**Product brief: 96-channel manual pipetting workstation**

**Who and why**
- Small biology labs fill 96-well plates by hand, one row at a time. They want all 96 wells done in one action, without mains power or programming.
- Mid-priced: cost matters, but accuracy and service life come first.
- 300 a year.

**What it must do**
- Draw up and dispense 10 to 200 µL in 96 disposable tips at once. The volume is set by the user, with a felt stop before blow-out.
- Hold two plates, a reservoir and a tip rack, and serve all four without reloading.
- Pick up and eject all 96 tips.
- Keep a set working depth at both plates and the reservoir.
- Never lower between plates or move sideways with tips in wells. The released head rises by itself.

**Fits**
- SLAS labware: footprint 127.76 x 85.48 mm, 96 wells at 9 mm pitch, plates up to 44 mm high.
- 200 µL tips: bore 5.2 mm, collar 7 mm, length 50 to 59 mm.
- Tip racks with rims 66 to 68.5 mm above their foot.

**Limits**
- Bench space, including all sideways movement: 360 mm wide, 500 mm deep, 450 mm high.
- Mass with labware: 20 kg at most.
- Hand force: 40 N to dispense or eject, 50 N to lower the head, 100 N to load tips.
- It must not tip over while tips are loaded.
- Tip ends within 1 mm of the well centres.

**Environment and service**
- Indoor bench, wiped down with 70% ethanol.
- Only disposables touch the sample.
- A worn channel can be repaired on its own.

## Design

**What the hand is up against**

Dispensing is light work; loading tips is not. I estimate 8 N to wedge one tip on its cone, so 96 need 768 N. No arm gives that directly, and the head's light lift guide should not carry it. The other cases are a 100 N pull on the grip or lever, and the overhung weight of the head.

**Four plates in 360 mm**

Four plates side by side need 4 x 127.76 = 511 mm, so the nests stand two by two. Either the head moves both ways or the plates share the work. The machine reaches 441 mm from handle to rear edge. A head moving fore and aft by the 115 mm nest pitch would need about 556 mm, over the limit.

So the head traverses 153 mm and each pair of nests sits on a tray that slides 115 mm. A drawn tray still ends behind the loading handle. The tray rails move and their blocks stay on the base, 43 mm ahead of the head's centre and 40 mm behind it, so the loading force always lands between them.

**A head that comes down only over a tray**

A steel beam, 15 x 50 mm, carries a wide ball rail behind it. The carriage wraps round the beam and holds two 12 mm shafts for the lift. Lowering pulls the head's weight and the hand forward, about 20 N m by estimate. At the working positions steel twists enough to move the tips about 0.06 mm; aluminium would give three times that. The beam's weight also sits where it resists tipping.

A pin on the lift slide runs over a gate plate on the beam. It can drop only past the gate's ends, with 0.3 mm of play, and once down it blocks the traverse. Magnets hold carriage and trays at their stops.

Two long springs carry the head: 2 x 0.158 N/mm x 221 mm = 70 N raised, and 91 N after 68 mm. Against a head of about 54 N, that leaves 16 to 37 N upward.

Three nests have a thumb-set height screw with 26 mm of range. The rear right nest is for the rack and has none.

**800 N without loading the lift shafts**

A lever on the head swings two rollers under fixed hooks, one on the side frame and one between the trays. The force closes through hooks, base, tray rails and tray, and the shafts only guide the head and steady its tilt.

At the point where tips are home, the rollers have 63.5 x sin 18.5° = 20.1 mm of effective arm. With an estimated 3.6 mm for friction and the hand 215 mm out, pushing straight down, F = 2 + (803 − F) x 23.7 / 215 = 82 N. The 803 N is the tips plus 35 N of net spring lift.

The rollers press on hard 7075 aluminium, because 500 N on 5 mm of bronze roller gives about 510 MPa of contact pressure, beyond what 6061 takes without denting.

**96 pistons from one squeeze**

A 4 mm piston needs 15.9 mm for 200 µL (12.57 mm² x 15.9 mm). A 6 mm piston would shorten the stroke, but 10 µL would then be 0.35 mm instead of 0.8 mm, and any error in the stop would count more than double.

Each channel has a stainless nozzle, with chamber and tip cone in one piece, screwed in from below. It clamps a moulded FKM lip seal, 2 mm of flange in a 1.6 mm gap. Once the ejector plate below is unscrewed, one nozzle and seal therefore come out without opening the head. Piston heads are held by a foam pad and float sideways to their seals.

A thumb button would have to push the whole 47 N: 44 N of return springs, less 7 N of weight, plus about 10 N of seal drag. A lever beside a fixed grip cuts this to 47 x 47.2 / 100 = 22 N at the fingers. It works through a link and a rocker, whose ball bearing presses the drive plate at its middle.

The link then meets a preloaded plunger, which adds 21 N x 0.47 = 10 N at the fingers. That is the felt stop. Another 2.5 mm blows out 31 µL and ends at (46 − 7 + 10 + 26) x 0.472 = 35 N. Return springs of 66 N and a plunger of 36 N would make the stop firmer, but blow-out would then take more than 50 N. With the pistons up, the return springs still lift with 30 N against 17 N of weight and seal drag.

**Volume on one screw**

The rocker rests on a nut on an M8 x 1 screw. Its noses lie 22 mm from the pivot and its roller 35 mm, all in one plane, so the stroke follows the nut exactly: 35/22 x 12.57 = 20 µL a turn. The nut travels 9.75 mm, which reaches down to 5 µL, with 0.5 mm spare at each end for calibration. The dispensing stop stays put; only the rest position moves.

**Letting go of 96 tips**

Stripping all tips together would take nearly 600 N at an estimated 6 N each. The ejector plate is stepped by 0.4 mm, so 16 leave at a time. Two pinched levers press it down 5.45 mm.

**Making 300 a year**

- Plates, frames and trays are milled from 6061 and anodised, which suits the volume and the wiping. Inside corners are rounded for the cutter.
- Nozzles, seals and pistons run to 28,800 each. Nozzles are turned, seals moulded, pistons cold-headed and ground.
- Flat levers and the gate are laser-cut.
- The two covers are moulded ABS, with draft and openings that suit the tool.
- Bought: ball rails, ball bushes, bearing, counter, transport lock, magnets, buffer, feet and screws.

**Order of assembly**

1. Dowels, stop bars and feet go on the base, then the trays, squared to the frame dowels before their blocks are tightened.
2. Frames and hooks follow, then the beam with rail and gate.
3. The head is built up from the cylinder block: seals, nozzles, springs, pistons, plates, linkage, cover and levers.
4. The carriage goes on the rail, then shafts and springs. The head is lowered on, and the top arm and rear cover close it.

**Check against the brief**

One change required below before release is not yet in the model: it has no tray interlock. A second, plates that free one piston at a time, is needed unless the buyer accepts a workshop repair.

- Volume 10 to 200 µL: met by geometry, 5 to 200 µL; accuracy to be tested by weighing.
- Felt stop: 10 N step by calculation, kept that low for the sake of blow-out; whether it is felt clearly enough has to be tested.
- Four positions, labware and tip sizes: met with the reservoir in front of the rack; a 44 mm plate does not fit there during loading. Nests are 128.4 x 86.2 mm, and raised 59 mm tips clear the highest racked tips by 3 mm.
- Rack rims 66 to 68.5 mm: 65.5 to 69 mm by geometry, but the frame's spring takes some of the low end; to be tested.
- Working depth at plates and reservoir: met, three height screws.
- No lowering between plates: met from side to side by the gate, but missed fore and aft, since nothing stops the head over a half-drawn tray. No traverse when low: met by the gate; the trays are held only by their magnets. Before release each tray needs an interlock that keeps the head up unless the tray is at a stop, and locks the tray while the head is down; it has still to be worked out and adds parts.
- Head rises by itself: 16 N at its weakest, before friction; to be tested.
- Size: met. 325 mm wide over the whole traverse, 441 deep, 392 high.
- Mass: met, 17.7 kg with labware.
- Dispensing 40 N: 22 N to the felt stop and 35 N at the end of blow-out, which leaves 5 N for pivot friction; to be tested. Whether the pistons always return, with 13 N to spare, has to be tested too. Ejecting: estimated 27 N a lever; to be tested.
- Lowering 50 N: 37 N at the height screws, 40 N at the bottom stop, plus friction; to be tested.
- Loading 100 N: 82 N with a 67.5 mm rack, and about 96 N with a 66 mm one, where the lever swings further and gains less; to be tested with each maker's tips, since 8.3 N a tip then uses up the limit.
- Tipping: 100 N straight down at the handle's end, about 110 mm ahead of the front feet, is 11 N m, and about 17 N m if the push is square to the sloping handle. The weight, 174 N, is estimated to hold with 29 N m; to be tested. For this the base runs 75 mm out in front of the trays: 40 mm less would save 0.3 kg, but leave 22 N m against about 21 N m, which is too close.
- Tips within 1 mm: nest play takes 0.48 mm diagonally, or 0.66 mm with a plate 0.25 mm under size, as SLAS allows. That leaves 0.34 mm for the rest, which is to be tested.
- Ethanol wiping: to be tested on the ABS covers.
- Only disposables touch the sample: met with the 59 mm tip, where an air cushion separates it from the nozzles: 200 µL stands about 23 mm below the rim, and the nozzle ends at 7 mm. The level in 50 mm tips has still to be worked out.
- Single-channel service: met for nozzle and seal, with the ejector plate taken off first; missed for a piston, which needs the head opened. Either the plates must be changed to free one piston at a time, or the buyer must be asked whether a workshop repair will do.
- Service life: not shown. Seal wear and spring fatigue need a figure and an endurance run.
- Cost: not costed, so a middling price isn't shown; parts, tools and assembly must be priced before release. The two cover tools weigh heavily on 300 units.

Trade-offs I accept:
- The volume is set with the lever held.
- While tips are loaded from the rear nest, labware in front of them must stay under about 40 mm.

Still open:

- A head let go from the bottom hits its buffer with about 2 J. If trials show that full tips drip or the buffer suffers, the lift needs a damper.
- The head's feet pass only 1.5 mm above the centre hook, and 0.5 mm when a hand on the grip takes up the 1 mm between pin and gate. The tolerances have to be added up, and the hook's top lowered if they use up that gap.

design.py (build123d, millimetres) builds the pieces and their assembly, and ends with product, the parts list, where each made piece names the folder of its shop programs. Its other words: bodies: what moves as one, the first standing still; joins: how the copies of a body hold; joints: a tree, each at 0 in the pose drawn; stops: copies that meet at the end of a range; loops: pins that close a linkage; couples: gears, screws, belts and cables; followers: pushed along until they touch; springs: their two ends; order: each copy with the way it comes from, and how far; show: about six seconds of the product at work; pushed: stays until it is moved on; bends: pressed aside as the other moves; yearly: how many are made in a year; spec: the ratings, loads, sizes and flows of such a product; fills: oil, gas, sand, potting or vacuum in a vessel, not drawn. Part 1 of 3:

FILE: design.py
"""Manual 96-channel pipetting workstation, 5 to 200 microlitres."""

from math import asin, atan, cos, degrees, radians, sin, sqrt, tan

from build123d import *

# x = y = 0 lies under the middle of the nozzle array.

# Labware: ANSI/SLAS footprint and wells, 200 microlitre tips
WARE, NEST, NEST_DEPTH = (127.76, 85.48), (128.4, 86.2), 2.5
WELL_PITCH, COLUMNS, ROWS = 9, 12, 8
RACK_H, TIP_L, COLLAR_H, TIP_TAPER, TIP_SEAT, TIP_BAND = 58, 59, 9.5, 0.07, 7, 0.6
WELLS = [((i - (COLUMNS - 1) / 2) * WELL_PITCH, (j - (ROWS - 1) / 2) * WELL_PITCH) for j in range(ROWS) for i in range(COLUMNS)]

# Base and trays
FOOT_H, BASE_T, BASE_W, BASE_FRONT, BASE_REAR, BASE_EDGE = 15, 10, 316, -134, 201, 1.5
BASE_Z = FOOT_H + BASE_T
FEET = [(x, y) for x in (-120, 120) for y in (-119, 181)]  # the front ones stand far out against tipping
TRAY_X, TRAY_W, TRAY_L, TRAY_T, TRAY_EDGE, TRAY_Y, NEST_PITCH = 76.5, 142, 235, 8, 1, 59, 115
TRAY_FRONT = TRAY_Y - TRAY_L / 2
RAIL_X, RAIL_H, BLOCK_YS = 26.5, 9, (-43, 40)  # size 7 wide ball rails
TRAY_Z = BASE_Z + RAIL_H
NEST_Z = TRAY_Z + TRAY_T - NEST_DEPTH
RAIL_HOLES = (-50, 70, 160)  # blind, outside the nests
BLOCK_HOLES = [(u, v) for u in (-5, 5) for v in (-9.5, 9.5)]
DOG_X, DOG, DOG_HOLES, DOG_SCREW_L = 56.5, (28, 14, 7.5), [(-9, -2), (9, -2)], 12
DOG_YS = (TRAY_FRONT + DOG[1] / 2, TRAY_FRONT + TRAY_L - DOG[1] / 2)
MAGNET, MAGNET_GAP, MAGNET_HOLES = (5, 3), 0.5, [(x, DOG[2] / 2) for x in (-6.5, 6.5)]  # two pull the tray against each stop with 6 N
STOP_BAR, STOP_BAR_Y, STOP_BAR_HOLES = (20, TRAY_L - NEST_PITCH - 2 * (DOG[1] + MAGNET_GAP), 8), TRAY_Y - NEST_PITCH / 2, [(0, -30), (0, 30)]
POST_X, POST_Y, POST_H, POST_STUD, POST_HEAD, POST_TRAVEL, POST_SET = -60, 51.5, 24.5, 7, 4, 26, 9
POST_HOLES = [(POST_X, POST_Y), (POST_X, POST_Y + NEST_PITCH)]
PELLET_D, PELLET_L, PELLET_Z = 1.8, 6, -POST_TRAVEL - 2  # polyurethane pellet across the height screw
PELLET_HOLE, PELLET_ROOM, POST_MOUTH = 1.7, (2.4, 2), 0.7  # it is gripped at its middle, bulges at both ends, and is led in by the post's mouth

# Frame
FRAME_X, FRAME_T, FRAME_HOLES, CENTRE_T, CENTRE_HOLES = 154, 8, (84, 136, 186), 6, (86, 98, 150)  # screws from below
FRAME_PINS = [(s * FRAME_X, y) for s in (-1, 1) for y in (96, 174)]
HOOK_Y, SHOE_L, SHOE_T, SHOE_SCREW_Y = 37, 22, 3, 54
BEAM_Y, BEAM_T, BEAM_Z, BEAM_H = 110, 15, 190, 50
BEAM_END_HOLES = [(118, 197), (118, 218), (118, 234)]
CROSS_Z, CROSS_H = 218, 16  # size 15 wide ball rail
CROSS_HOLES = [(40 * i - 140, v) for i in range(8) for v in (-11.5, 11.5)]
CROSS_BLOCK_HOLES = [(u, v) for u in (-17.5, 17.5) for v in (-22.5, 22.5)]
GATE_T, GATE_HOLES, GATE_PIN_Z, GATE_PLAY = 3, (-40, 40), 284, 0.3
HEAD_STOP, POT, POT_THREAD = (145, CROSS_Z), (10, 20), 8
LOCK_Z, LOCK_THREAD, LOCK_TRAVEL, CATCH_H, CATCH_HOLES = 174, 20, 6, 24, [(-9, BEAM_T / 2), (9, BEAM_T / 2)]  # transport lock
LOCK_STEM, LOCK_SEAT = 4, -6  # its spring lies round the stem and bears on the pin's shoulder

# Carriage
SADDLE_W, SADDLE_T, SADDLE_Z, SADDLE_H, SADDLE_HOLE = 88, 10, 159, 192, 30
SADDLE_Y = BEAM_Y + BEAM_T + CROSS_H
LIFT, LIFT_X, LIFT_Y, LIFT_SEAT, SPRING_X, ROD_SEAT, EAR_T = 77, 30, 82, 3, 52.5, 5, 8  # the lift takes tips of 50 to the wells' floors
SLIDE_H, SLIDE_W, SLIDE_D, NECK_W, BUSH_SEAT, BUFFER = 69, 87, 32, 42, 21.03, (15, 15)
SLIDE_Z = SADDLE_Z + SADDLE_H - BUFFER[1] - SLIDE_H
SLIDE_HOLES = [(x, z) for x in (-12.5, 12.5) for z in (10, 60)]
REAR_COVER_HOLES = [(x, y) for x in (-20, 20) for y in (78, 110)]

# Pump; heights in the head count from the cylinder block's underside
PUMP_Z, TIP_Z = 176, -6
BLOCK = (112, 96, 30)
PISTON_D, BORE_D, AIRWAY_D, CHAMBER_Z = 4, 4.5, 2, 1.8
SEAL_Z, SEAL_T, SEAL_SQUEEZE, SEAL_BORES = 27.6, 2, 0.4, (5, 4.2)
LIP_D, LIP_L, LIP_T, LIP_ROOM = 3, 0.8, 0.25, (5.4, 1.5)
NOZZLE_Z, NOZZLE_TOP, NOZZLE_THREAD, NOZZLE_THREAD_L, NOZZLE_RELIEF, KEY_SOCKET = 1.2, SEAL_Z - SEAL_T + SEAL_SQUEEZE, 7, 7, 1.5, (2.04, 3)
STROKE, BLOW_OUT = 15.9, 2.5  # 200 microlitres, and 31 more
PLATE, PISTON_PLATE_T, DRIVE_T, DRIVE_Z = (110, 95), 5, 10, 59
PISTON_L, PISTON_HEAD, PAD, PAD_POCKET = 38, (6, 1.5), (106, 70, 2), 2.9
PLATE_HOLES = [(x, y) for x in (-49, 0, 49) for y in (-41, 41)]
GUIDES = [(x, y) for x in (-28, 36) for y in (-41.5, 41.5)]  # off centre, so that the springs keep the drive plate leaning one way in its play
BUSHED, UNBUSHED, SPRING_POCKET = GUIDES[::3], GUIDES[1:3], 16  # two rods guide the plate, two only their springs

# Head frame
SIDE_T, HEAD_FRONT, HEAD_REAR, WALL_T, FRONT_Z, DECK_Z, DECK_T, FOOT_Z = 6, -60, 58, 10, 39, 131, 8, -28.5
INSIDE_X, DECK_TOP = BLOCK[0] / 2, DECK_Z + DECK_T
SIDE_X = INSIDE_X + SIDE_T
BLOCK_END_HOLES = [(y, z) for y in (-41, 41) for z in (6, 16)]
BACK_END_HOLES, FRONT_END_HOLES = [(52.5, 30), (52.5, 118)], [(-54.5, 45), (-54.5, 55)]
DECK_HOLES, FRONT_TOP_HOLES, COVER_HOLES = [(59, -30), (59, 28)], [(x, HEAD_FRONT + WALL_T / 2) for x in (-19, 19)], [(-45, 30), (-45, 122)]

# Pipetting linkage: lever, link, rocker, roller
ROCKER_Y, ROCKER_Z, ROCKER_R, ROCKER_T, STOP_R = -33, 92, 35, 10, 22
HALF = (STROKE + BLOW_OUT) / 2
ROCKER_ANGLE, ROCKER_REACH = degrees(asin(HALF / ROCKER_R)), sqrt(ROCKER_R**2 - HALF**2)
ROLLER_D, ROLLER_W, FORK_W, FORK_GAP = 12, 8, 12.4, 4.4
BEARING_D, BEARING_W, INNER_RING_D = 19, 6, 10.2  # the drive roller is a 626-2Z ball bearing, which does not drag the push post sideways
LINK_L, LINK_T, LINK_R, LINK_Y = 47, 4, 6.5, ROCKER_Y - ROCKER_REACH
LEVER_Y, LEVER_Z, LEVER_LEAN, LEVER_L, LEVER_W, LEVER_TIP_R = -114, ROCKER_Z - LINK_L, 6, 160, 23, 4  # its pivot and lean
TAIL = Vector(0, LINK_Y - LEVER_Y, -HALF)
SQUEEZE = 2 * degrees(atan(HALF / TAIL.Y))
FIRST_STOP = SQUEEZE / 2 + degrees(asin((STROKE - HALF) / TAIL.length))
PLUNGER_Y, PLUNGER_Z = -67, ROCKER_Z - HALF + STROKE + LINK_R
LINK_PIN_L, CLIP_Z, CLIP_GROOVE = FORK_W + 2.1, FORK_W + 0.2, (3.2, 0.7)  # groove for DIN 6799
BRACKET_W, BRACKET_SLOT_Y, BRACKET_HOLES = 34, -22, [(x, z) for x in (-13, 13) for z in (46, 75)]
GRIP_Y, GRIP_Z, GRIP_LEAN, GRIP_D, GRIP_L = -156, 82.5, 14, 20, 105  # its reach and lean

# Volume screw: M8 x 1 gives 20 microlitres a turn
VOLUME_X, VOLUME_Y, VOLUME_PITCH, NUT_H, NUT_TRAVEL = 44.5, ROCKER_Y - STOP_R, 1, 12, 9.75
NUT_Z, NUT_SPARE = ROCKER_Z - HALF * STOP_R / ROCKER_R - ROCKER_T / 2 - NUT_H, 0.5  # spare travel at each end, for calibration
SCREW_Z, COLLAR_Z = NUT_Z - NUT_SPARE, NUT_H + NUT_TRAVEL + 2 * NUT_SPARE
COUNTER_H, COUNTER_HOLES, WAVE_SEAT, WAVE_GAP = 23, [(-7, -13), (7, -13)], 2, 0.7
HUB_SCREW_Z = DECK_Z - COUNTER_H - 2.5  # slackened from the right to set the counter
STEM_Z, STEM_D, STEM_L, KNOB_Z, KNOB_D, KNOB_H = DECK_TOP + 1, 9, 51, 179.5, 24, 18

# Ejector
EJECT, EJECT_ANGLE, YOKE_T, EJECTOR_T, EJECTOR_STEP = 5.45, 15, 4, -TIP_Z, 0.4
EJECT_RODS = [(x, y) for x in (-18, 18) for y in (-43.5, 43.5)]
YOKE_Z = DECK_TOP + EJECT
STRIP_T, STRIP_W, STRIP_R, CURL_R, CURL_ANGLE = 2, 20, 3, 3.2, 270
EJECT_X, EJECT_Z = 50, YOKE_Z + YOKE_T - CURL_R
STRIP_PATH = [(0, CURL_R + STRIP_T / 2), (-24, CURL_R + STRIP_T / 2), (-24, 33), (-37, 37), (-29.6, 70)]
CLEVIS_HOLES, CLEVIS_REACH, ROOF_GAP = [(-9, -13.4), (-9, 13.4)], 14, 0.5

# Tip-loading lever
LOAD_Y, LOAD_Z, SQUARE, SPACER_T = 22, 78, 8, 2.5  # square drive
LOAD_ANGLE, LOAD_SWING, LOAD_STOP_Y, SLEEVE_L = 12, 17, 53, 3.5  # the tips are home 5 degrees before the stop
LEG_X, LEG_T, LEG_L, LEG_ANGLE, ARM_T = 65.6, 5, 63.5, 6.5, 8
ARM_X = LEG_X + LEG_T + SPACER_T
HOOK_PIN = (LEG_L * sin(radians(LEG_ANGLE)), -LEG_L * cos(radians(LEG_ANGLE)))
BAR, BAR_TILT, BAR_D, BAR_HOLES, HANDLE_DROP, HANDLE_D, HANDLE_L = (-152, -46.5), 20, 22, (5, 17), 9.5, 22, 110  # the handle's reach
CRANK_X, CRANK_FLAT, CRANK_R, CRANK_W = -29, 4, 19, 10
SEATED = PUMP_Z + TIP_Z - (NEST_Z + RACK_H + COLLAR_H)  # descent at which the tips are home
HOOK_Z = PUMP_Z - SEATED + LOAD_Z - LEG_L * cos(radians(LEG_ANGLE + LOAD_ANGLE)) + ROLLER_D / 2
RESERVE = LEG_L * (cos(radians(LEG_ANGLE + LOAD_ANGLE)) - cos(radians(LEG_ANGLE + LOAD_SWING)))  # further descent, for low racks and the frame's spring

# Covers
COVER_T, DRAFT, COVER_TOP, COVER_BULGE = 2.5, 0.6, 174.5, (-82, 116)  # the sides of both covers have draft
REAR_COVER_Z, REAR_COVER_H, REAR_COVER_FRONT, REAR_COVER_D, REAR_DRAFT = 190, 182, 63.5, 92.5, 1
TOP_SLOT, STEM_HOLE_D, COVER_SCREW_X = (96, 33), 13.8, SIDE_X + COVER_T + 0.35

# Springs: wire, outside diameter, active coils, free length, fitted length
LIFT_SPRING = (1.3, 16, 58, 390, SLIDE_Z + SLIDE_H - EAR_T - SADDLE_Z)
RETURN_SPRING = (0.7, 9.2, 19, 80, DRIVE_Z - 1 - BLOCK[2] + SPRING_POCKET)
BLOW_OUT_SPRING = (1, 10.4, 7, 35, DECK_Z - PLUNGER_Z - 3)
LEVER_SPRING = (1.1, 8, 24, 70, DECK_Z - LOAD_Z - CRANK_FLAT - 4)
LOCK_SPRING = (0.7, 5.8, 8, 20.5, 10)

PRESS = 0.02  # holes for m6 dowels are reamed this much under size
PITCH = {3: 0.5, 4: 0.7, 5: 0.8, 6: 1, 7: 0.5, 8: 1.25, 12: 1.5}
CLEARANCE = {3: 3.4, 4: 4.5, 5: 5.5, 6: 6.6}
CAP_HEAD = {3: 5.5, 4: 7, 5: 8.5, 6: 10}
UP, DOWN, LEFT, RIGHT, FRONT, REAR = [0, 0, 1], [0, 0, -1], [-1, 0, 0], [1, 0, 0], [0, -1, 0], [0, 1, 0]
STANDING, HANGING = (Align.CENTER, Align.CENTER, Align.MIN), (Align.CENTER, Align.CENTER, Align.MAX)
SIDES = (-1, 1)


# Sketch and hole features

def outline(*corners):
    """A polygon; a third number rounds that corner."""
    Polygon(*[corner[:2] for corner in corners], align=None)
    for u, v, radius in (corner for corner in corners if len(corner) == 3):
        fillet(vertices().sort_by_distance((u, v, 0))[0], radius)


def on(way, level, points):
    """Places on the face that looks along `way`; the points give the other two coordinates."""
    k = [abs(c) for c in way].index(1)
    return [Plane((*p[:k], level, *p[k:]), z_dir=way).location for p in points]


def drill(places, *steps):
    with Locations(*places):
        for d, depth in steps:
            Cylinder(d / 2, depth, align=HANGING, mode=Mode.SUBTRACT)


def tap(places, d, depth):
    drill(places, (d, depth), (round(d - PITCH[d], 1), depth + 2 * PITCH[d]))


def ream(places, d, depth):
    drill(places, (d, depth), (round(d - 0.2, 1), depth + 0.6))


def counterbore(places, d, through, depth):
    drill(places, (CLEARANCE[d], through), (CAP_HEAD[d] + 1, depth))


def countersink(places, d, through):
    drill(places, (CLEARANCE[d], through))
    with Locations(*places):
        Cone(d / 2, 1.12 * d, 0.62 * d, align=HANGING, mode=Mode.SUBTRACT)


def turned(*corners):
    """A half section of (radius, z) corners, revolved."""
    with BuildPart() as part:
        with BuildSketch(Plane.XZ):
            outline(*corners)
        revolve(axis=Axis.Z)
    return part.part


def stud(d, length):
    """Corners of a threaded stud under z = 0, with its chamfer and relief."""
    root, relief = d / 2 - 0.7 * PITCH[d], 1.5 if d < 8 else 2
    return [(0, -length), (root, -length), (d / 2, d / 2 - root - length), (d / 2, -relief), (root, -relief), (root, 0)]


# Base and frame

def block_screw_points():
    return [(s * TRAY_X + r * RAIL_X + v, y + u) for s in SIDES for r in SIDES for y in BLOCK_YS for u, v in BLOCK_HOLES]


def frame_screw_points():
    return [(s * FRAME_X, y) for s in SIDES for y in FRAME_HOLES]


def stop_bar_screw_points():
    return [(s * (TRAY_X + DOG_X), STOP_BAR_Y + y) for s in SIDES for _, y in STOP_BAR_HOLES]


def make_base():
    with BuildPart() as part:
        with BuildSketch(), Locations((0, (BASE_FRONT + BASE_REAR) / 2)):
            RectangleRounded(BASE_W, BASE_REAR - BASE_FRONT, 9)
        extrude(amount=BASE_T)
        chamfer(part.edges().group_by(Axis.Z)[-1], BASE_EDGE)
        tap(on(DOWN, 0, FEET), 4, 6.2)
        counterbore(on(DOWN, 0, block_screw_points()), 3, BASE_T, 4.5)
        drill(on(DOWN, 0, frame_screw_points() + stop_bar_screw_points()), (CLEARANCE[4], BASE_T))
        drill(on(DOWN, 0, [(0, y) for y in CENTRE_HOLES]), (CLEARANCE[3], BASE_T))
        drill(on(DOWN, 0, FRAME_PINS), (4 - PRESS, BASE_T))
    return part.part


def make_side_frame(side):
    hook, ledge = HOOK_Z + SHOE_T - BASE_Z, BEAM_Z - BASE_Z
    top = ledge + BEAM_H + 1
    with BuildPart() as part:
        with BuildSketch(Plane.YZ):
            outline((69, 0), (192, 0), (200, 16, 8), (200, 172, 20), (156, top, 12), (BEAM_Y, top, 2), (BEAM_Y, 152, 14), (88, 150, 20),
                    (HOOK_Y, 142, 5), (HOOK_Y, hook), (77, hook, 10), (77, 12, 20))
        extrude(amount=FRAME_T / 2, both=True)
        with BuildSketch(Plane.YZ):
            outline((98, 20, 10), (182, 20, 10), (182, 152, 10), (132, 152, 10), (98, 112, 20))
        extrude(amount=FRAME_T / 2, both=True, mode=Mode.SUBTRACT)
        with BuildSketch(Plane.YZ):  # rebate for the beam, its corner relieved
            with Locations((BEAM_Y + BEAM_T, ledge)):
                Rectangle(30, 60, align=(Align.MAX, Align.MIN))
            with Locations((BEAM_Y + BEAM_T - 2, ledge + 2)):
                Circle(3.5)
        extrude(amount=-side * FRAME_T / 2, mode=Mode.SUBTRACT)
        countersink(on([side, 0, 0], side * FRAME_T / 2, [(y, z - BASE_Z) for y, z in BEAM_END_HOLES]), 4, FRAME_T)
        drill(on(RIGHT, FRAME_T / 2, [(HEAD_STOP[0], HEAD_STOP[1] - BASE_Z)]), (4, FRAME_T))
        ream(on(DOWN, 0, [(0, y) for _, y in FRAME_PINS[:2]]), 4 + PRESS, 8)
        tap(on(DOWN, 0, [(0, y) for y in FRAME_HOLES]), 4, 11.5)
        tap(on(DOWN, hook, [(0, SHOE_SCREW_Y)]), 3, 8)
    return part.part


def make_hook_shoe():
    """Hard catch under a side frame's hook."""
    gap = FRAME_T / 2 + 0.1
    with BuildPart() as part:
        with BuildSketch(Plane.XZ):
            outline((-6, 0), (6, 0), (6, SHOE_T), (gap + 1, 18), (gap, 18), (gap, SHOE_T), (-gap, SHOE_T), (-gap, 18), (-gap - 1, 18), (-6, SHOE_T))
        extrude(amount=-SHOE_L)
        countersink(on(DOWN, 0, [(0, SHOE_SCREW_Y - HOOK_Y)]), 3, SHOE_T)
    return part.part


def make_centre_hook():
    hook, top = HOOK_Z - BASE_Z, 121
    with BuildPart() as part:
        with BuildSketch(Plane.YZ):
            outline((80, 0), (160, 0), (160, 20, 10), (104, top, 10), (HOOK_Y, top, 3), (HOOK_Y, hook, 1), (58, hook, 8), (80, 88, 20))
        extrude(amount=CENTRE_T / 2, both=True)
        tap(on(DOWN, 0, [(0, y) for y in CENTRE_HOLES]), 3, 11)
    return part.part


def make_beam():
    with BuildPart() as part:
        Box(2 * FRAME_X, BEAM_T, BEAM_H, align=(Align.CENTER, Align.MIN, Align.MIN))
        counterbore(on(FRONT, 0, [(x, CROSS_Z - BEAM_Z + v) for x, v in CROSS_HOLES]), 4, BEAM_T, 4.5)
        drill(on(FRONT, 0, [(x, CROSS_Z - BEAM_Z) for x in GATE_HOLES]), (4, BEAM_T))
        tap(on(DOWN, 0, CATCH_HOLES), 4, 7.5)
        for s in SIDES:
            tap(on([s, 0, 0], s * FRAME_X, [(y - BEAM_Y, z - BEAM_Z) for y, z in BEAM_END_HOLES]), 4, 9.5)
    return part.part


def make_gate():
    """The slide's pin rides over it, so the head comes down only over a tray."""
    with BuildPart() as part:
        with BuildSketch():
            half, top = TRAY_X - 4 - GATE_PLAY, GATE_PIN_Z - 5 - CROSS_Z
            outline((-half, -16, 3), (half, -16, 3), (half, top, 3), (-half, top, 3))
        extrude(amount=GATE_T)
        drill(on(UP, GATE_T, [(x, 0) for x in GATE_HOLES]), (CLEARANCE[4], GATE_T))
    return part.part


def make_lock_catch():
    """Under the beam. The lock's pin holds the carriage in mid-travel, where the gate keeps the head up"""
    rear = SADDLE_Y + SADDLE_T - LOCK_THREAD - 1 - BEAM_Y
    with BuildPart() as part:
        with BuildSketch(Plane.YZ):
            outline((1, 0), (1, -CATCH_H, 1), (rear, -CATCH_H, 1), (rear, BEAM_T - rear), (BEAM_T, 0))
        extrude(amount=15, both=True)
        drill(on(UP, 0, CATCH_HOLES), (CLEARANCE[4], CATCH_H))
        drill(on(REAR, rear, [(0, LOCK_Z - BEAM_Z)]), (CLEARANCE[6], rear))
    return part.part


# Trays

def make_tray():
    floor = TRAY_T - NEST_DEPTH
    with BuildPart() as part:
        with BuildSketch(), Locations((0, TRAY_Y)):
            RectangleRounded(TRAY_W, TRAY_L, 7)
        extrude(amount=TRAY_T)
        chamfer(part.edges().group_by(Axis.Z)[-1], TRAY_EDGE)
        with BuildSketch(Plane.XY.offset(floor)), Locations((0, 0), (0, NEST_PITCH)):  # SBS nests
            Rectangle(*NEST)
            with GridLocations(NEST[0] - 3, NEST[1] - 3, 2, 2):
                Circle(2.5)
        extrude(amount=NEST_DEPTH, mode=Mode.SUBTRACT)
        chamfer([e for wire in part.faces().sort_by(Axis.Z)[-1].inner_wires() for e in wire.edges()], 0.5)
        tap(on(DOWN, 0, [(s * RAIL_X, y) for s in SIDES for y in RAIL_HOLES]), 3, 4.8)
        tap(on(DOWN, 0, [(s * DOG_X + u, y - t * v) for s in SIDES for t, y in zip(SIDES, DOG_YS) for u, v in DOG_HOLES]), 3, 4.8)
        drill(on(UP, TRAY_T, POST_HOLES), (8, TRAY_T))
        tap(on(FRONT, TRAY_FRONT, [(0, TRAY_T / 2)]), 4, 9.5)
    return part.part


def make_stop_dog():
    with BuildPart() as part:
        with BuildSketch():
            RectangleRounded(*DOG[:2], 2)
        extrude(amount=DOG[2])
        counterbore(on(DOWN, 0, DOG_HOLES), 3, DOG[2], 3.3)
        drill(on(REAR, DOG[1] / 2, MAGNET_HOLES), (MAGNET[0] + 0.1, MAGNET[1]))
        drill(on(FRONT, -DOG[1] / 2, [(0, DOG[2] / 2)]), (4, DOG[1]))
    return part.part


def make_stop_bar():
    """Magnetic steel; its ends stop the tray both ways."""
    with BuildPart() as part:
        with BuildSketch():
            RectangleRounded(*STOP_BAR[:2], 1)
        extrude(amount=STOP_BAR[2])
        drill(on(DOWN, 0, STOP_BAR_HOLES), (4, STOP_BAR[2]))
    return part.part


def make_tray_knob():
    with BuildPart() as part:
        add(turned((0, 0), (6, 0), (6, 2), (9.5, 2), (10, 2.5), (10, 18, 1.5), (0, 18)))
        tap(on(DOWN, 0, [(0, 0)]), 4, 9.5)
    return part.part


def make_height_post():
    with BuildPart() as part:
        add(turned(*stud(8, POST_STUD), (5, 0), (5, 2), (3.5, 3.5), (3.5, POST_H), (0, POST_H)))
        drill(on(UP, POST_H, [(0, 0)]), (5, POST_H + POST_STUD))
        chamfer(part.faces().sort_by(Axis.Z)[-1].inner_wires().edges(), POST_MOUTH)
    return part.part


def make_height_screw():
    with BuildPart() as part:
        add(turned(*stud(5, POST_TRAVEL + 5), (4.5, 0), (5, 0.5), (5, POST_HEAD, 1), (0, POST_HEAD)))
        for s in SIDES:
            drill(on([s, 0, 0], s * 2.5, [(0, PELLET_Z)]), (PELLET_HOLE, 5), PELLET_ROOM)
    return part.part


# Carriage

def make_saddle_back():
    with BuildPart() as part:
        Box(SADDLE_W, SADDLE_T, SADDLE_H, align=STANDING)
        counterbore(on(REAR, SADDLE_T / 2, [(u, CROSS_Z - SADDLE_Z + v) for u, v in CROSS_BLOCK_HOLES]), 4, SADDLE_T, 4)
        drill(on(REAR, SADDLE_T / 2, [(0, LOCK_Z - SADDLE_Z)]), (12, SADDLE_T))
        for way, z in ((DOWN, 0), (UP, SADDLE_H)):
            tap(on(way, z, [(s * SADDLE_HOLE, 0) for s in SIDES]), 5, 11.5)
    return part.part


def make_saddle_arm():
    """Top and bottom of the saddle; z = 0 is the face toward the slide."""
    rear, wide = SADDLE_Y + SADDLE_T - LIFT_Y, SPRING_X + 8
    with BuildPart() as part:
        with BuildSketch():
            outline((-wide, -13, 6), (wide, -13, 6), (wide, 13, 6), (SADDLE_W / 2, rear + 1.2), (-SADDLE_W / 2, rear + 1.2), (-wide, 13, 6))
        extrude(amount=SADDLE_T)
        drill(on(DOWN, 0, [(s * LIFT_X, 0) for s in SIDES]), (12.02, LIFT_SEAT))
        drill(on(DOWN, 0, [(s * SPRING_X, 0) for s in SIDES]), (12.2, ROD_SEAT))
        countersink(on(UP, SADDLE_T, [(s * x, y) for s in SIDES for x, y in ((LIFT_X, 0), (SADDLE_HOLE, rear - SADDLE_T / 2))]), 5, SADDLE_T)
        drill(on(UP, SADDLE_T, [(0, 0)]), (8 - PRESS, SADDLE_T))
        drill(on(UP, SADDLE_T, [(x, y - LIFT_Y) for x, y in REAR_COVER_HOLES]), (3, SADDLE_T))
    return part.part


def make_lift_shaft():
    length = SADDLE_H + 2 * LIFT_SEAT
    with BuildPart() as part:
        Cylinder(6, length, align=STANDING)
        chamfer(part.edges().filter_by(GeomType.CIRCLE), 0.5)
        tap(on(UP, length, [(0, 0)]) + on(DOWN, 0, [(0, 0)]), 5, 14.5)
    return part.part


def make_spring_rod():
    """Guides a lift spring; a pin through the cross hole holds the spring down while the head is fitted."""
    with BuildPart() as part:
        Cylinder(6, SADDLE_H + 2 * ROD_SEAT - 0.4, align=STANDING)
        chamfer(part.edges().filter_by(GeomType.CIRCLE), 0.5)
        drill(on(FRONT, -6, [(0, 170)]), (2.5, 12))
    return part.part


def make_slide():
    """The lift springs bear under its two ears."""
    x, y, front, neck, ear = SLIDE_W / 2, SLIDE_D / 2, -14, HEAD_REAR - LIFT_Y, SPRING_X + 8
    with BuildPart() as part:
        with BuildSketch():
            outline((-x, y), (-x, front), (-NECK_W / 2, front), (-NECK_W / 2, neck), (NECK_W / 2, neck), (NECK_W / 2, front), (x, front), (x, y))
        extrude(amount=SLIDE_H)
        with BuildSketch(Plane.XY.offset(SLIDE_H - EAR_T)):
            outline((-ear, front), (ear, front), (ear, y), (-ear, y))
        extrude(amount=EAR_T)
        drill(on(UP, SLIDE_H, [(s * LIFT_X, 0) for s in SIDES]), (BUSH_SEAT, SLIDE_H))
        drill(on(UP, SLIDE_H, [(s * SPRING_X, 0) for s in SIDES]), (12.8, EAR_T))
        counterbore(on(REAR, y, SLIDE_HOLES), 5, y - neck, 9)
        ream(on(REAR, y, [(0, GATE_PIN_Z - SLIDE_Z)]), 8 - PRESS, 13)
    return part.part


def rear_cover_form(inset):
    """The outside of the rear cover, or with `inset` its inside; y = 0 is the top front edge."""
    top, lean = REAR_COVER_H - inset, tan(radians(REAR_DRAFT)) * REAR_COVER_H
    with BuildPart() as part:
        with BuildSketch(Plane.YZ):
            outline((inset - lean, 0), (REAR_COVER_D + lean - inset, 0), (REAR_COVER_D - inset, top - 8), (54.5, top), (inset, top))
        extrude(amount=70, both=True)
        with BuildSketch(Plane.XZ):
            Trapezoid(2 * (63.7 + lean - inset), REAR_COVER_H, 90 - REAR_DRAFT, align=(Align.CENTER, Align.MIN))
        extrude(amount=100, both=True, mode=Mode.INTERSECT)
        fillet([e for e in part.edges() if e.center().Z > 1], 4 - inset)
    return part.part


def rear_cover_notches():
    """Room for gate, beam and stops in both sides"""
    with BuildPart() as part:
        with BuildSketch(Plane.YZ):
            outline((35, 0), (88.5, 0), (86, 62, 3), (51, 62, 3), (49.5, 93, 3), (38.5, 93, 3))
        extrude(amount=75, both=True)
    return part.part


def rear_cover_slot():
    """For the slide's neck"""
    with BuildPart() as part:
        with BuildSketch(Plane.XZ):
            outline((-28.5, 0), (28.5, 0), (22.5, 159, 1.5), (-22.5, 159, 1.5))
        extrude(amount=12, both=True)
    return part.part


def make_rear_cover():
    boss_z = SADDLE_Z + SADDLE_H + SADDLE_T - REAR_COVER_Z
    holes = [(x, y - REAR_COVER_FRONT) for x, y in REAR_COVER_HOLES]
    with BuildPart() as part:
        add(rear_cover_form(0))
        add(rear_cover_form(COVER_T), mode=Mode.SUBTRACT)
        with Locations(*on(UP, boss_z, holes)):
            Cone(5.4, 5.6, REAR_COVER_H - boss_z - 1, align=STANDING)
        fillet(part.edges(Select.NEW), 1)
        with Locations(*on(UP, boss_z + COVER_T, holes)):
            Cone(3.2, 3.4, 10, align=STANDING, mode=Mode.SUBTRACT)
        drill(on(DOWN, boss_z, holes), (CLEARANCE[3], COVER_T))
        add(rear_cover_notches(), mode=Mode.SUBTRACT)
        add(rear_cover_slot(), mode=Mode.SUBTRACT)
    return part.part


# Pump

def make_cylinder_block():
    top = BLOCK[2]
    with BuildPart() as part:
        Box(*BLOCK, align=STANDING)
        Box(BLOCK[0], ROWS * WELL_PITCH + 1, NOZZLE_Z, align=STANDING, mode=Mode.SUBTRACT)
        drill(on(DOWN, 0, WELLS), (BORE_D, top), (NOZZLE_THREAD - PITCH[NOZZLE_THREAD], SEAL_Z), (NOZZLE_THREAD, NOZZLE_Z + NOZZLE_THREAD_L + 1))
        drill(on(UP, top, BUSHED), (6 - PRESS, top), (10, SPRING_POCKET))
        drill(on(UP, top, UNBUSHED), (6 - PRESS, top), (10, SPRING_POCKET - 1))
        drill(on(UP, top, EJECT_RODS), (5.2, top))
        for s in SIDES:
            tap(on([s, 0, 0], s * INSIDE_X, BLOCK_END_HOLES), 4, 9.5)
    return part.part


def make_nozzle():
    """One channel's chamber and cone. It screws in from below, M7 x 0.5 with a 2 mm key, and clamps its piston seal.
    Tip cone 200: 4.75 at its end, widening 0.07 a mm for 10. Below a band at the tip's mouth it is relieved and only pilots, so each tip seals on one ring."""
    end, band, relief, r, body = TIP_Z - TIP_SEAT, TIP_SEAT - TIP_BAND, 0.035, NOZZLE_THREAD / 2, 3.15
    thread_end, room = NOZZLE_Z + NOZZLE_THREAD_L, NOZZLE_TOP - LIP_ROOM[1]

    def cone(height, less=0):
        return (4.75 + TIP_TAPER * height) / 2 - less, end + height

    with BuildPart() as part:
        add(turned((AIRWAY_D / 2, end), (1.7, end), cone(1.2, relief), cone(band - 0.2, relief), cone(band), cone(10), (2.8, end + 10.5), (2.8, NOZZLE_Z - 1), (4, NOZZLE_Z - 1), (4, NOZZLE_Z),
                   (body, NOZZLE_Z), (body, NOZZLE_Z + NOZZLE_RELIEF), (r, NOZZLE_Z + NOZZLE_RELIEF), (r, thread_end - r + body), (body, thread_end), (body, NOZZLE_TOP),
                   (LIP_ROOM[0] / 2, NOZZLE_TOP), (LIP_ROOM[0] / 2, room), (BORE_D / 2, room - 0.2), (BORE_D / 2, CHAMBER_Z), (AIRWAY_D / 2, CHAMBER_Z - 0.75)))
        with BuildSketch(Plane.XY.offset(end)):
            RegularPolygon(KEY_SOCKET[0] / 2, 6, major_radius=False)
        extrude(amount=KEY_SOCKET[1], mode=Mode.SUBTRACT)
    return part.part


def make_piston_seal():
    """The flange is clamped by the nozzle and bulges clear of the piston. The thin lip is only stretched over it, and bears with about 0.4 N."""
    lip, end = LIP_D / 2, -SEAL_T - LIP_L
    return turned((SEAL_BORES[0] / 2, 0), (SEAL_BORES[1] / 2, -SEAL_T), (lip, end), (lip + LIP_T, end), (LIP_ROOM[0] / 2, -SEAL_T), (3.15, -SEAL_T), (3.15, 0))


def make_piston():
    r, head_r, head_h = PISTON_D / 2, PISTON_HEAD[0] / 2, PISTON_HEAD[1]
    return turned((0, -PISTON_L), (r - 0.4, -PISTON_L), (r, 1 - PISTON_L), (r, 0), (head_r, 0), (head_r, head_h), (0, head_h))


def make_piston_plate():
    """The long sides are cut back for the springs and ejector rods."""
    with BuildPart() as part:
        with BuildSketch():
            RectangleRounded(*PLATE, 3)
            with GridLocations(57, 2 * 45.2, 2, 2):
                RectangleRounded(30, 20, 4, mode=Mode.SUBTRACT)
        extrude(amount=PISTON_PLATE_T)
        drill(on(UP, PISTON_PLATE_T, WELLS), (PISTON_D + 0.2, PISTON_PLATE_T))
        drill(on(UP, PISTON_PLATE_T, PLATE_HOLES), (4, PISTON_PLATE_T))
    return part.part


def make_piston_pad():
    """Firm polyurethane foam, 150 kPa at 30%: it holds every head down on the piston plate and lets it float sideways."""
    with BuildPart() as part:
        with BuildSketch():
            RectangleRounded(*PAD[:2], 4)
        extrude(amount=PAD[2])
    return part.part


def make_drive_plate():
    with BuildPart() as part:
        with BuildSketch():
            RectangleRounded(*PLATE, 3)
            with Locations(*[(x, y * 1.1) for x, y in EJECT_RODS]):
                SlotOverall(17, 8, rotation=90, mode=Mode.SUBTRACT)
        extrude(amount=DRIVE_T)
        with BuildSketch():
            RectangleRounded(PAD[0] + 1, PAD[1] + 0.6, 4)
        extrude(amount=PAD_POCKET, mode=Mode.SUBTRACT)
        drill(on(UP, DRIVE_T, BUSHED), (8, DRIVE_T))
        drill(on(UP, DRIVE_T, UNBUSHED), (CLEARANCE[6], DRIVE_T))
        drill(on(UP, DRIVE_T, [(0, 0)]), (6, DRIVE_T))
        counterbore(on(UP, DRIVE_T, PLATE_HOLES), 4, DRIVE_T, 4.5)
    return part.part


def make_push_post():
    top = ROCKER_Z + HALF - BEARING_D / 2 - DRIVE_Z - DRIVE_T
    return turned((0, -6.5), (2.8, -6.5), (3.015, -5.8), (3.015, 0), (4, 0), (4, top - 0.3), (3.7, top), (0, top))


# Head frame

def make_side_plate(side):
    """Its rear foot lands on the height screw."""
    with BuildPart() as part:
        with BuildSketch(Plane.YZ):
            outline((-48, 0), (50, 0, 6), (50, FOOT_Z, 1), (HEAD_REAR, FOOT_Z, 1), (HEAD_REAR, DECK_Z), (HEAD_FRONT, DECK_Z), (HEAD_FRONT, 42, 6), (-48, 16, 6))
            with Locations((-8, 76)):
                RectangleRounded(28, 80, 8, mode=Mode.SUBTRACT)
        extrude(amount=side * SIDE_T)
        way, x = [side, 0, 0], side * SIDE_T
        countersink(on(way, x, BLOCK_END_HOLES + BACK_END_HOLES + FRONT_END_HOLES), 4, SIDE_T)
        drill(on(way, x, [(ROCKER_Y, ROCKER_Z)]), (8, SIDE_T))
        drill(on(way, x, [(LOAD_Y, LOAD_Z)]), (14, SIDE_T))
        drill(on(way, x, [(LOAD_STOP_Y, LOAD_Z)]), (CLEARANCE[5], SIDE_T))
        drill(on(way, x, COVER_HOLES), (3, SIDE_T))
        if side > 0:
            drill(on(way, x, [(VOLUME_Y, HUB_SCREW_Z)]), (4.2, SIDE_T))
        tap(on(UP, DECK_Z, [(side * (x - INSIDE_X), y) for x, y in DECK_HOLES]), 3, 9)
    return part.part


def make_back_plate():
    top, x = SLIDE_Z + SLIDE_H - PUMP_Z, NECK_W / 2
    with BuildPart() as part:
        with BuildSketch(Plane.XZ):
            outline((-INSIDE_X, 0), (INSIDE_X, 0), (INSIDE_X, DECK_Z - 1), (x, DECK_Z - 1, 4), (x, top, 3), (-x, top, 3), (-x, DECK_Z - 1, 4), (-INSIDE_X, DECK_Z - 1))
            with Locations((0, 42)):
                RectangleRounded(70, 44, 8, mode=Mode.SUBTRACT)
        extrude(amount=WALL_T)
        drill(on(REAR, 0, [(u, SLIDE_Z - PUMP_Z + z) for u, z in SLIDE_HOLES]), (5, WALL_T))
        for s in SIDES:
            tap(on([s, 0, 0], s * INSIDE_X, [(y - HEAD_REAR, z) for y, z in BACK_END_HOLES]), 4, 9.5)
            tap(on([s, 0, 0], s * INSIDE_X, [(LOAD_STOP_Y - HEAD_REAR, LOAD_Z)]), 5, 11.5)
    return part.part


def make_front_plate():
    """It carries the grip's bracket, and is screwed to the side plates below and to the deck above."""
    ledge, x = SCREW_Z - 1, 27
    with BuildPart() as part:
        with BuildSketch(Plane.XZ):
            outline((-INSIDE_X, FRONT_Z), (INSIDE_X, FRONT_Z), (INSIDE_X, ledge), (x, ledge, 5.5), (x, DECK_Z), (-x, DECK_Z), (-x, ledge, 5.5), (-INSIDE_X, ledge))
            with Locations((0, ROCKER_Z - 1)):
                RectangleRounded(FORK_W + 4, 37, 5.5, mode=Mode.SUBTRACT)
        extrude(amount=-WALL_T)
        countersink(on(REAR, WALL_T, BRACKET_HOLES), 4, WALL_T)
        ream(on(UP, ledge, [(VOLUME_X, VOLUME_Y - HEAD_FRONT)]), 5, 6.5)
        tap(on(UP, DECK_Z, [(u, y - HEAD_FRONT) for u, y in FRONT_TOP_HOLES]), 3, 9)
        for s in SIDES:
            tap(on([s, 0, 0], s * INSIDE_X, [(y - HEAD_FRONT, z) for y, z in FRONT_END_HOLES]), 4, 9.5)
    return part.part


def make_deck():
    x, notch = SIDE_X - 0.3, HEAD_REAR - WALL_T - 0.3
    with BuildPart() as part:
        with BuildSketch():
            outline((-x, -73.5, 8), (x, -73.5, 8), (x, HEAD_REAR, 2), (24.5, HEAD_REAR), (24.5, notch, 3.5), (-24.5, notch, 3.5), (-24.5, HEAD_REAR), (-x, HEAD_REAR, 2))
        extrude(amount=DECK_T)
        drill(on(UP, DECK_T, [(s * u, y) for s in SIDES for u, y in DECK_HOLES] + FRONT_TOP_HOLES + [(VOLUME_X + u, VOLUME_Y + v) for u, v in COUNTER_HOLES]), (CLEARANCE[3], DECK_T))
        drill(on(UP, DECK_T, [(s * (EJECT_X + u), y) for s in SIDES for u, y in CLEVIS_HOLES]), (3, DECK_T))
        drill(on(UP, DECK_T, EJECT_RODS), (5.2, DECK_T))
        drill(on(UP, DECK_T, [(0, PLUNGER_Y)]), (4.2, DECK_T))
        drill(on(UP, DECK_T, [(CRANK_X, LOAD_Y + CRANK_R)]), (5 - PRESS, DECK_T))
        drill(on(DOWN, 0, [(VOLUME_X, VOLUME_Y)]), (6, DECK_T), (13, WAVE_SEAT))
    return part.part


def cover_half_width(y):
    return SIDE_X + 0.15 + COVER_T + (y - HEAD_FRONT) * tan(radians(DRAFT))


def front_cover_form(inset):
    """The outside of the front cover, or with `inset` its inside."""
    (y, z), rise = COVER_BULGE, (HEAD_REAR + 44) * tan(radians(DRAFT))
    with BuildPart() as part:
        with BuildSketch(Plane.YZ):
            with BuildLine():
                TangentArc(COVER_BULGE, (-44, COVER_TOP - rise / 2), tangent=(0, 1))
                TangentArc(COVER_BULGE, (-52, 16), tangent=(0, -1))
                Polyline((-44, COVER_TOP - rise / 2), (HEAD_REAR + 10, COVER_TOP + rise * 0.6), (HEAD_REAR + 10, -20), (-52, -20), (-52, 16))
            make_face()
            if inset:
                offset(amount=-inset, kind=Kind.INTERSECTION)
        extrude(amount=70, both=True)
        with BuildSketch(Plane.XY):
            outline(*[(s * (cover_half_width(v) - inset), v) for s, v in ((-1, y - 5), (1, y - 5), (1, HEAD_REAR + 10), (-1, HEAD_REAR + 10))])
        extrude(amount=200, both=True, mode=Mode.INTERSECT)
        fillet([e for e in part.edges() if abs(e.center().X) > 50 and e.center().Y < HEAD_REAR and e.center().Z > -15], 3.8 - inset)
        split(bisect_by=Plane((0, HEAD_REAR, 0), z_dir=FRONT))
        split(bisect_by=Plane((0, -52, -1.5), z_dir=(0, sin(radians(3)), cos(radians(3)))))
    return part.part


def front_cover_top_openings():
    with BuildPart() as part:
        with BuildSketch(Plane.XY.offset(DECK_TOP + 15)):
            RectangleRounded(*TOP_SLOT, 1)
            with Locations((VOLUME_X, VOLUME_Y)):
                Circle(STEM_HOLE_D / 2)
        extrude(amount=60, taper=-3)
    return part.part


def front_cover_notches():
    """For the loading lever's legs"""
    with BuildPart() as part:
        with BuildSketch(Plane.YZ):
            outline((LOAD_Y - 13, -10), (HEAD_REAR, -12.5), (HEAD_REAR, LOAD_Z + 22), (LOAD_Y - 13, LOAD_Z + 19.5, 12))
        extrude(amount=70, both=True)
    return part.part


def front_cover_shell():
    """As moulded."""
    with BuildPart() as part:
        add(front_cover_form(0))
        add(front_cover_form(COVER_T), mode=Mode.SUBTRACT)
        add(front_cover_top_openings(), mode=Mode.SUBTRACT)
        with BuildSketch(Plane.XZ.offset(40)):
            with Locations((0, 45.5)):
                RectangleRounded(BRACKET_W + 1.4, 110, 1)
            with Locations((VOLUME_X, DECK_Z - COUNTER_H / 2)):
                RectangleRounded(23, 9, 1)
        extrude(amount=50, mode=Mode.SUBTRACT)
        add(front_cover_notches(), mode=Mode.SUBTRACT)
    return part.part


def make_front_cover():
    with BuildPart() as part:
        add(front_cover_shell())
        for s in SIDES:
            countersink(on([s, 0, 0], s * COVER_SCREW_X, COVER_HOLES), 3, 4)
        drill(on(RIGHT, 66, [(VOLUME_Y, STEM_Z + 6), (VOLUME_Y, HUB_SCREW_Z)]), (4, 5))  # for a hex key
    return part.part


# Pipetting linkage

def make_bracket():
    """About the lever's pivot."""
    rear, foot, nose, wide = HEAD_FRONT - LEVER_Y, -6.5, -59, LEVER_W / 2 + 1.1
    seat = Pos(0, GRIP_Y - LEVER_Y, GRIP_Z - LEVER_Z) * Rot(GRIP_LEAN, 0, 0)

    def top(y):
        return y, seat.position.Z + (y - seat.position.Y) * tan(radians(GRIP_LEAN))

    with BuildPart() as part:
        with BuildSketch(Plane.YZ):  # its side view
            outline((rear, foot + 2.5), (rear, top(16)[1]), top(16), (*top(nose), 2), (nose, 27, 2), (-10, foot - 0.5, 10))
        extrude(amount=BRACKET_W / 2, both=True)
        with BuildSketch():
            outline((-wide, BRACKET_SLOT_Y, 6.2), (wide, BRACKET_SLOT_Y, 6.2), (wide, 36, 6.2), (9, 40), (9, rear), (-9, rear), (-9, 40), (-wide, 36, 6.2))
        extrude(amount=60, both=True, mode=Mode.SUBTRACT)
        drill(on(RIGHT, BRACKET_W / 2, [(0, 0)]), (8, BRACKET_W))
        drill(on(RIGHT, BRACKET_W / 2, [(TAIL.Y, TAIL.Z + LINK_L)]), (6, BRACKET_W))  # lets the upper link pin through
        tap(on(REAR, rear, [(x, z - LEVER_Z) for x, z in BRACKET_HOLES]), 4, 11.5)
        tap([seat], 8, 16)
    return part.part


def make_grip():
    with BuildPart() as part:
        Cylinder(GRIP_D / 2, GRIP_L, align=STANDING)
        tap(on(UP, GRIP_L, [(0, 0)]) + on(DOWN, 0, [(0, 0)]), 8, 18)
    return part.part


def make_grip_cap():
    with BuildPart() as part:
        with BuildSketch(Plane.XZ):
            with BuildLine():
                Polyline((0, 13.5), *stud(8, 12), (GRIP_D / 2, 0))
                RadiusArc((GRIP_D / 2, 0), (17, 7), 8)
                Polyline((17, 7), (19.5, 7.5), (19.5, 10.5))
                TangentArc((0, 13.5), (19.5, 10.5), tangent=(1, 0))
            make_face()
        revolve(axis=Axis.Z)
    return part.part


def make_pipetting_lever():
    """About its pivot, the blade along z."""
    tail = TAIL.rotate(Axis.X, LEVER_LEAN)
    with BuildPart() as part:
        with BuildSketch(Plane.YZ):
            outline((-4, LEVER_L), (-4, 24, 20), (-8, 8, 10), (-8, -8, 7.9), (tail.Y + 5.5, tail.Z - 5.5, 5), (tail.Y + 5.5, tail.Z + 5.5, 5), (5, 9, 9), (2, LEVER_L))
        extrude(amount=LEVER_W / 2, both=True)
        fillet(part.edges().filter_by(Axis.Y).group_by(Axis.Z)[-1], LEVER_TIP_R)
        with Locations(*[(s * (FORK_W / 2 + 5), 45, 0) for s in SIDES]):
            Box(10, 50, 40, mode=Mode.SUBTRACT)
        with Locations((0, tail.Y + 2, 0)):
            Box(FORK_GAP, 18, 40, mode=Mode.SUBTRACT)
        drill(on(RIGHT, LEVER_W / 2, [(0, 0)]), (6 + PRESS, LEVER_W))
        drill(on(DOWN, -9, [(0, 0)]), (4, 9))
        drill(on(RIGHT, FORK_W / 2, [(tail.Y, tail.Z)]), (4, FORK_W))
    return part.part


def make_link():
    with BuildPart() as part:
        with BuildSketch():
            with BuildLine():
                Polyline((-5, LINK_L), (-5, 0))
                Polyline((5, LINK_L), (5, 0))
                Line((-5, LINK_L), (5, LINK_L))
                ThreePointArc((-5, 0), (0, -5), (5, 0))
            make_face()
            with Locations((0, LINK_L)):
                Circle(LINK_R)
            fillet([v for v in vertices() if 1 < v.Y < LINK_L - 1], 6)
        extrude(amount=LINK_T)
        drill(on(UP, LINK_T, [(0, 0), (0, LINK_L)]), (4, LINK_T))
    return part.part


def make_link_pin():
    """Pushed in by hand and kept by an E-clip, so that lever and cover come off for service."""
    r, root, land = 1.98, CLIP_GROOVE[0] / 2, CLIP_Z + CLIP_GROOVE[1]
    return turned((0, -1), (2.75, -1), (2.75, 0), (r, 0), (r, CLIP_Z), (root, CLIP_Z), (root, land), (r, land), (r, LINK_PIN_L - 0.3), (r - 0.3, LINK_PIN_L), (0, LINK_PIN_L))

def make_rocker():
    """Two round noses rest on the volume nut, one each side of the screw. They lie in one plane with roller, pivot and link pin, so the volume follows the screw exactly."""
    x, end, fork, cheek, r = INSIDE_X - 1.15, ROCKER_R + 5, FORK_W / 2, BEARING_W / 2 + 6, ROCKER_T / 2
    arm = 2 * VOLUME_X - x
    with BuildPart() as part:
        with BuildSketch():
            outline((-x, -6), (-fork, -6, 4), (-fork, -end), (fork, -end), (fork, -6, 4), (arm, -6, 4), (arm, -STOP_R - r - 1), (x, -STOP_R - r - 1),
                    (x, 6), (cheek, 15, 8), (cheek, end), (-cheek, end), (-cheek, 15, 8), (-x, 6))
            with Locations((0, -end)):
                SlotOverall(30, FORK_GAP, rotation=90, mode=Mode.SUBTRACT)
            with Locations((0, end)):
                SlotOverall(36, BEARING_W + 0.6, rotation=90, mode=Mode.SUBTRACT)
            with Locations((VOLUME_X, -STOP_R - 8)):
                SlotOverall(32, 13, rotation=90, mode=Mode.SUBTRACT)
        extrude(amount=r, both=True)
        with BuildSketch(Plane.YZ.offset(arm)):
            hollow = (2 * r * sin(radians(40)) - STOP_R, -2 * r * cos(radians(40)))
            outline((-end, -2 * r), hollow, (-STOP_R, 0), (-STOP_R, r), (-end, r))
            with Locations((-STOP_R, 0)):
                Circle(r, mode=Mode.SUBTRACT)
            with Locations(hollow):
                Circle(r)
            outline((-end, -1), (-10, r), (-end, r))
        extrude(amount=x - arm, mode=Mode.SUBTRACT)
        for s in SIDES:
            ream(on([s, 0, 0], s * x, [(0, 0)]), 6 - PRESS, 14)
        drill(on(LEFT, -fork, [(-ROCKER_R, 0)]), (4, FORK_W))
        drill(on(RIGHT, cheek, [(ROCKER_R, 0)]), (6 - PRESS, 2 * cheek))
    return part.part


def make_roller():
    r = ROLLER_D / 2
    return turned((3.05, 0), (r - 0.3, 0), (r, 0.3), (r, ROLLER_W - 0.3), (r - 0.3, ROLLER_W), (3.05, ROLLER_W))


def make_plunger():
    """Its face is the first stop, its shoulder against the deck the second."""
    shoulder, end = DECK_Z - BLOW_OUT - PLUNGER_Z, DECK_TOP + 6.5 - PLUNGER_Z
    with BuildPart() as part:
        add(turned((0, 0), (5.2, 0), (5.5, 0.3), (5.5, 3), (3.6, 3), (3.6, shoulder), (2, shoulder), (2, end - 0.5), (1.5, end), (0, end)))
        Box(12, 10, end, align=STANDING, mode=Mode.INTERSECT)  # spanner flats
    return part.part


# Volume setting

def make_volume_screw():
    """z = 0 bears on the thrust washer; the collar ends the nut's travel."""
    collar, shoulder, end = COLLAR_Z, DECK_Z + WAVE_SEAT - WAVE_GAP - SCREW_Z, STEM_Z + 10 - SCREW_Z
    r = STEM_D / 2 - 0.015
    return turned((0, -6.5), (2.2, -6.5), (2.48, -6.2), (2.48, 0), (3.4, 0), (4, 0.6), (4, collar - 2), (3.3, collar - 2), (3.3, collar), (5, collar),
                  (5, collar + 3), (r, collar + 3), (r, shoulder), (2.98, shoulder), (2.98, end - 0.4), (2.6, end), (0, end))


def make_volume_nut():
    """Its right face slides on the side plate, which keeps it from turning."""
    with BuildPart() as part:
        with BuildSketch():
            RectangleRounded(2 * (INSIDE_X - VOLUME_X - 0.2), 13, 1)
        extrude(amount=NUT_H)
        drill(on(UP, NUT_H, [(0, 0)]), (8, NUT_H))
    return part.part


def make_knob_stem():
    r = STEM_D / 2 - 0.015
    with BuildPart() as part:
        add(turned((0, 0), (6.5, 0), (6.5, 12), (r, 14), (r, STEM_L - 0.4), (r - 0.4, STEM_L), (0, STEM_L)))
        ream(on(DOWN, 0, [(0, 0)]), 6, 10.5)
        drill(on(RIGHT, 6.5, [(0, 6)]), (3, 6.5))
    return part.part


def make_volume_knob():
    with BuildPart() as part:
        add(turned((0, 0), (KNOB_D / 2 - 0.5, 0), (KNOB_D / 2, 0.5), (KNOB_D / 2, KNOB_H, 1.2), (0, KNOB_H)))
        ream(on(DOWN, 0, [(0, 0)]), STEM_D, STEM_Z + STEM_L - KNOB_Z + 0.5)
        drill(on(REAR, KNOB_D / 2, [(0, 6)]), (3, KNOB_D / 2))
    return part.part


# Ejector

def make_ejector_plate():
    """Stepped from the middle outward, so the tips leave 16 at a time. It rests on the middle tips' rims:
    they lift it and spread the levers as they go on, and are home when it meets the block."""
    with BuildPart() as part:
        with BuildSketch():
            RectangleRounded(COLUMNS * WELL_PITCH, BLOCK[1], 4)
        extrude(amount=-3)
        for step in range(COLUMNS // 2):
            with BuildSketch():
                Rectangle(2 * (step + 1) * WELL_PITCH, ROWS * WELL_PITCH + 1)
            extrude(amount=step * EJECTOR_STEP - EJECTOR_T)
        drill(on(UP, 0, WELLS), (6.2, EJECTOR_T))
        countersink(on(DOWN, -3, EJECT_RODS), 3, 3)
    return part.part


def make_ejector_rod():
    with BuildPart() as part:
        Cylinder(2.5, YOKE_Z, align=STANDING)
        tap(on(UP, YOKE_Z, [(0, 0)]) + on(DOWN, 0, [(0, 0)]), 3, 8)
    return part.part


def make_yoke():
    with BuildPart() as part:
        with BuildSketch():
            outline((-33, -14, 4), (-24, -47.5, 4), (24, -47.5, 4), (33, -14, 4), (33, 14, 4), (24, 47.5, 4), (-24, 47.5, 4), (-33, 14, 4))
        extrude(amount=YOKE_T)
        drill(on(UP, YOKE_T, EJECT_RODS), (CLEARANCE[3], YOKE_T))
    return part.part


def make_ejector_lever():
    """A bent strip, about its knuckle; its knee presses the yoke."""
    with BuildPart() as part:
        with BuildLine(Plane.XZ) as path:
            CenterArc((0, 0), STRIP_PATH[0][1], 90, -CURL_ANGLE)
            FilletPolyline(*STRIP_PATH, radius=STRIP_R + STRIP_T / 2)
        with BuildSketch(Plane.YZ), Locations(STRIP_PATH[0]):
            Rectangle(STRIP_W, STRIP_T)
        section = part.pending_faces[0]
        for run in (path.edges().sort_by(Axis.X)[-1:], path.edges().sort_by(Axis.X)[:-1]):
            sweep(section, Wire(run))
        fillet(part.edges().filter_by(lambda e: abs(e.length - STRIP_T) < 0.01).group_by(Axis.Z)[-1], STRIP_W / 2 - 0.5)
    return part.part
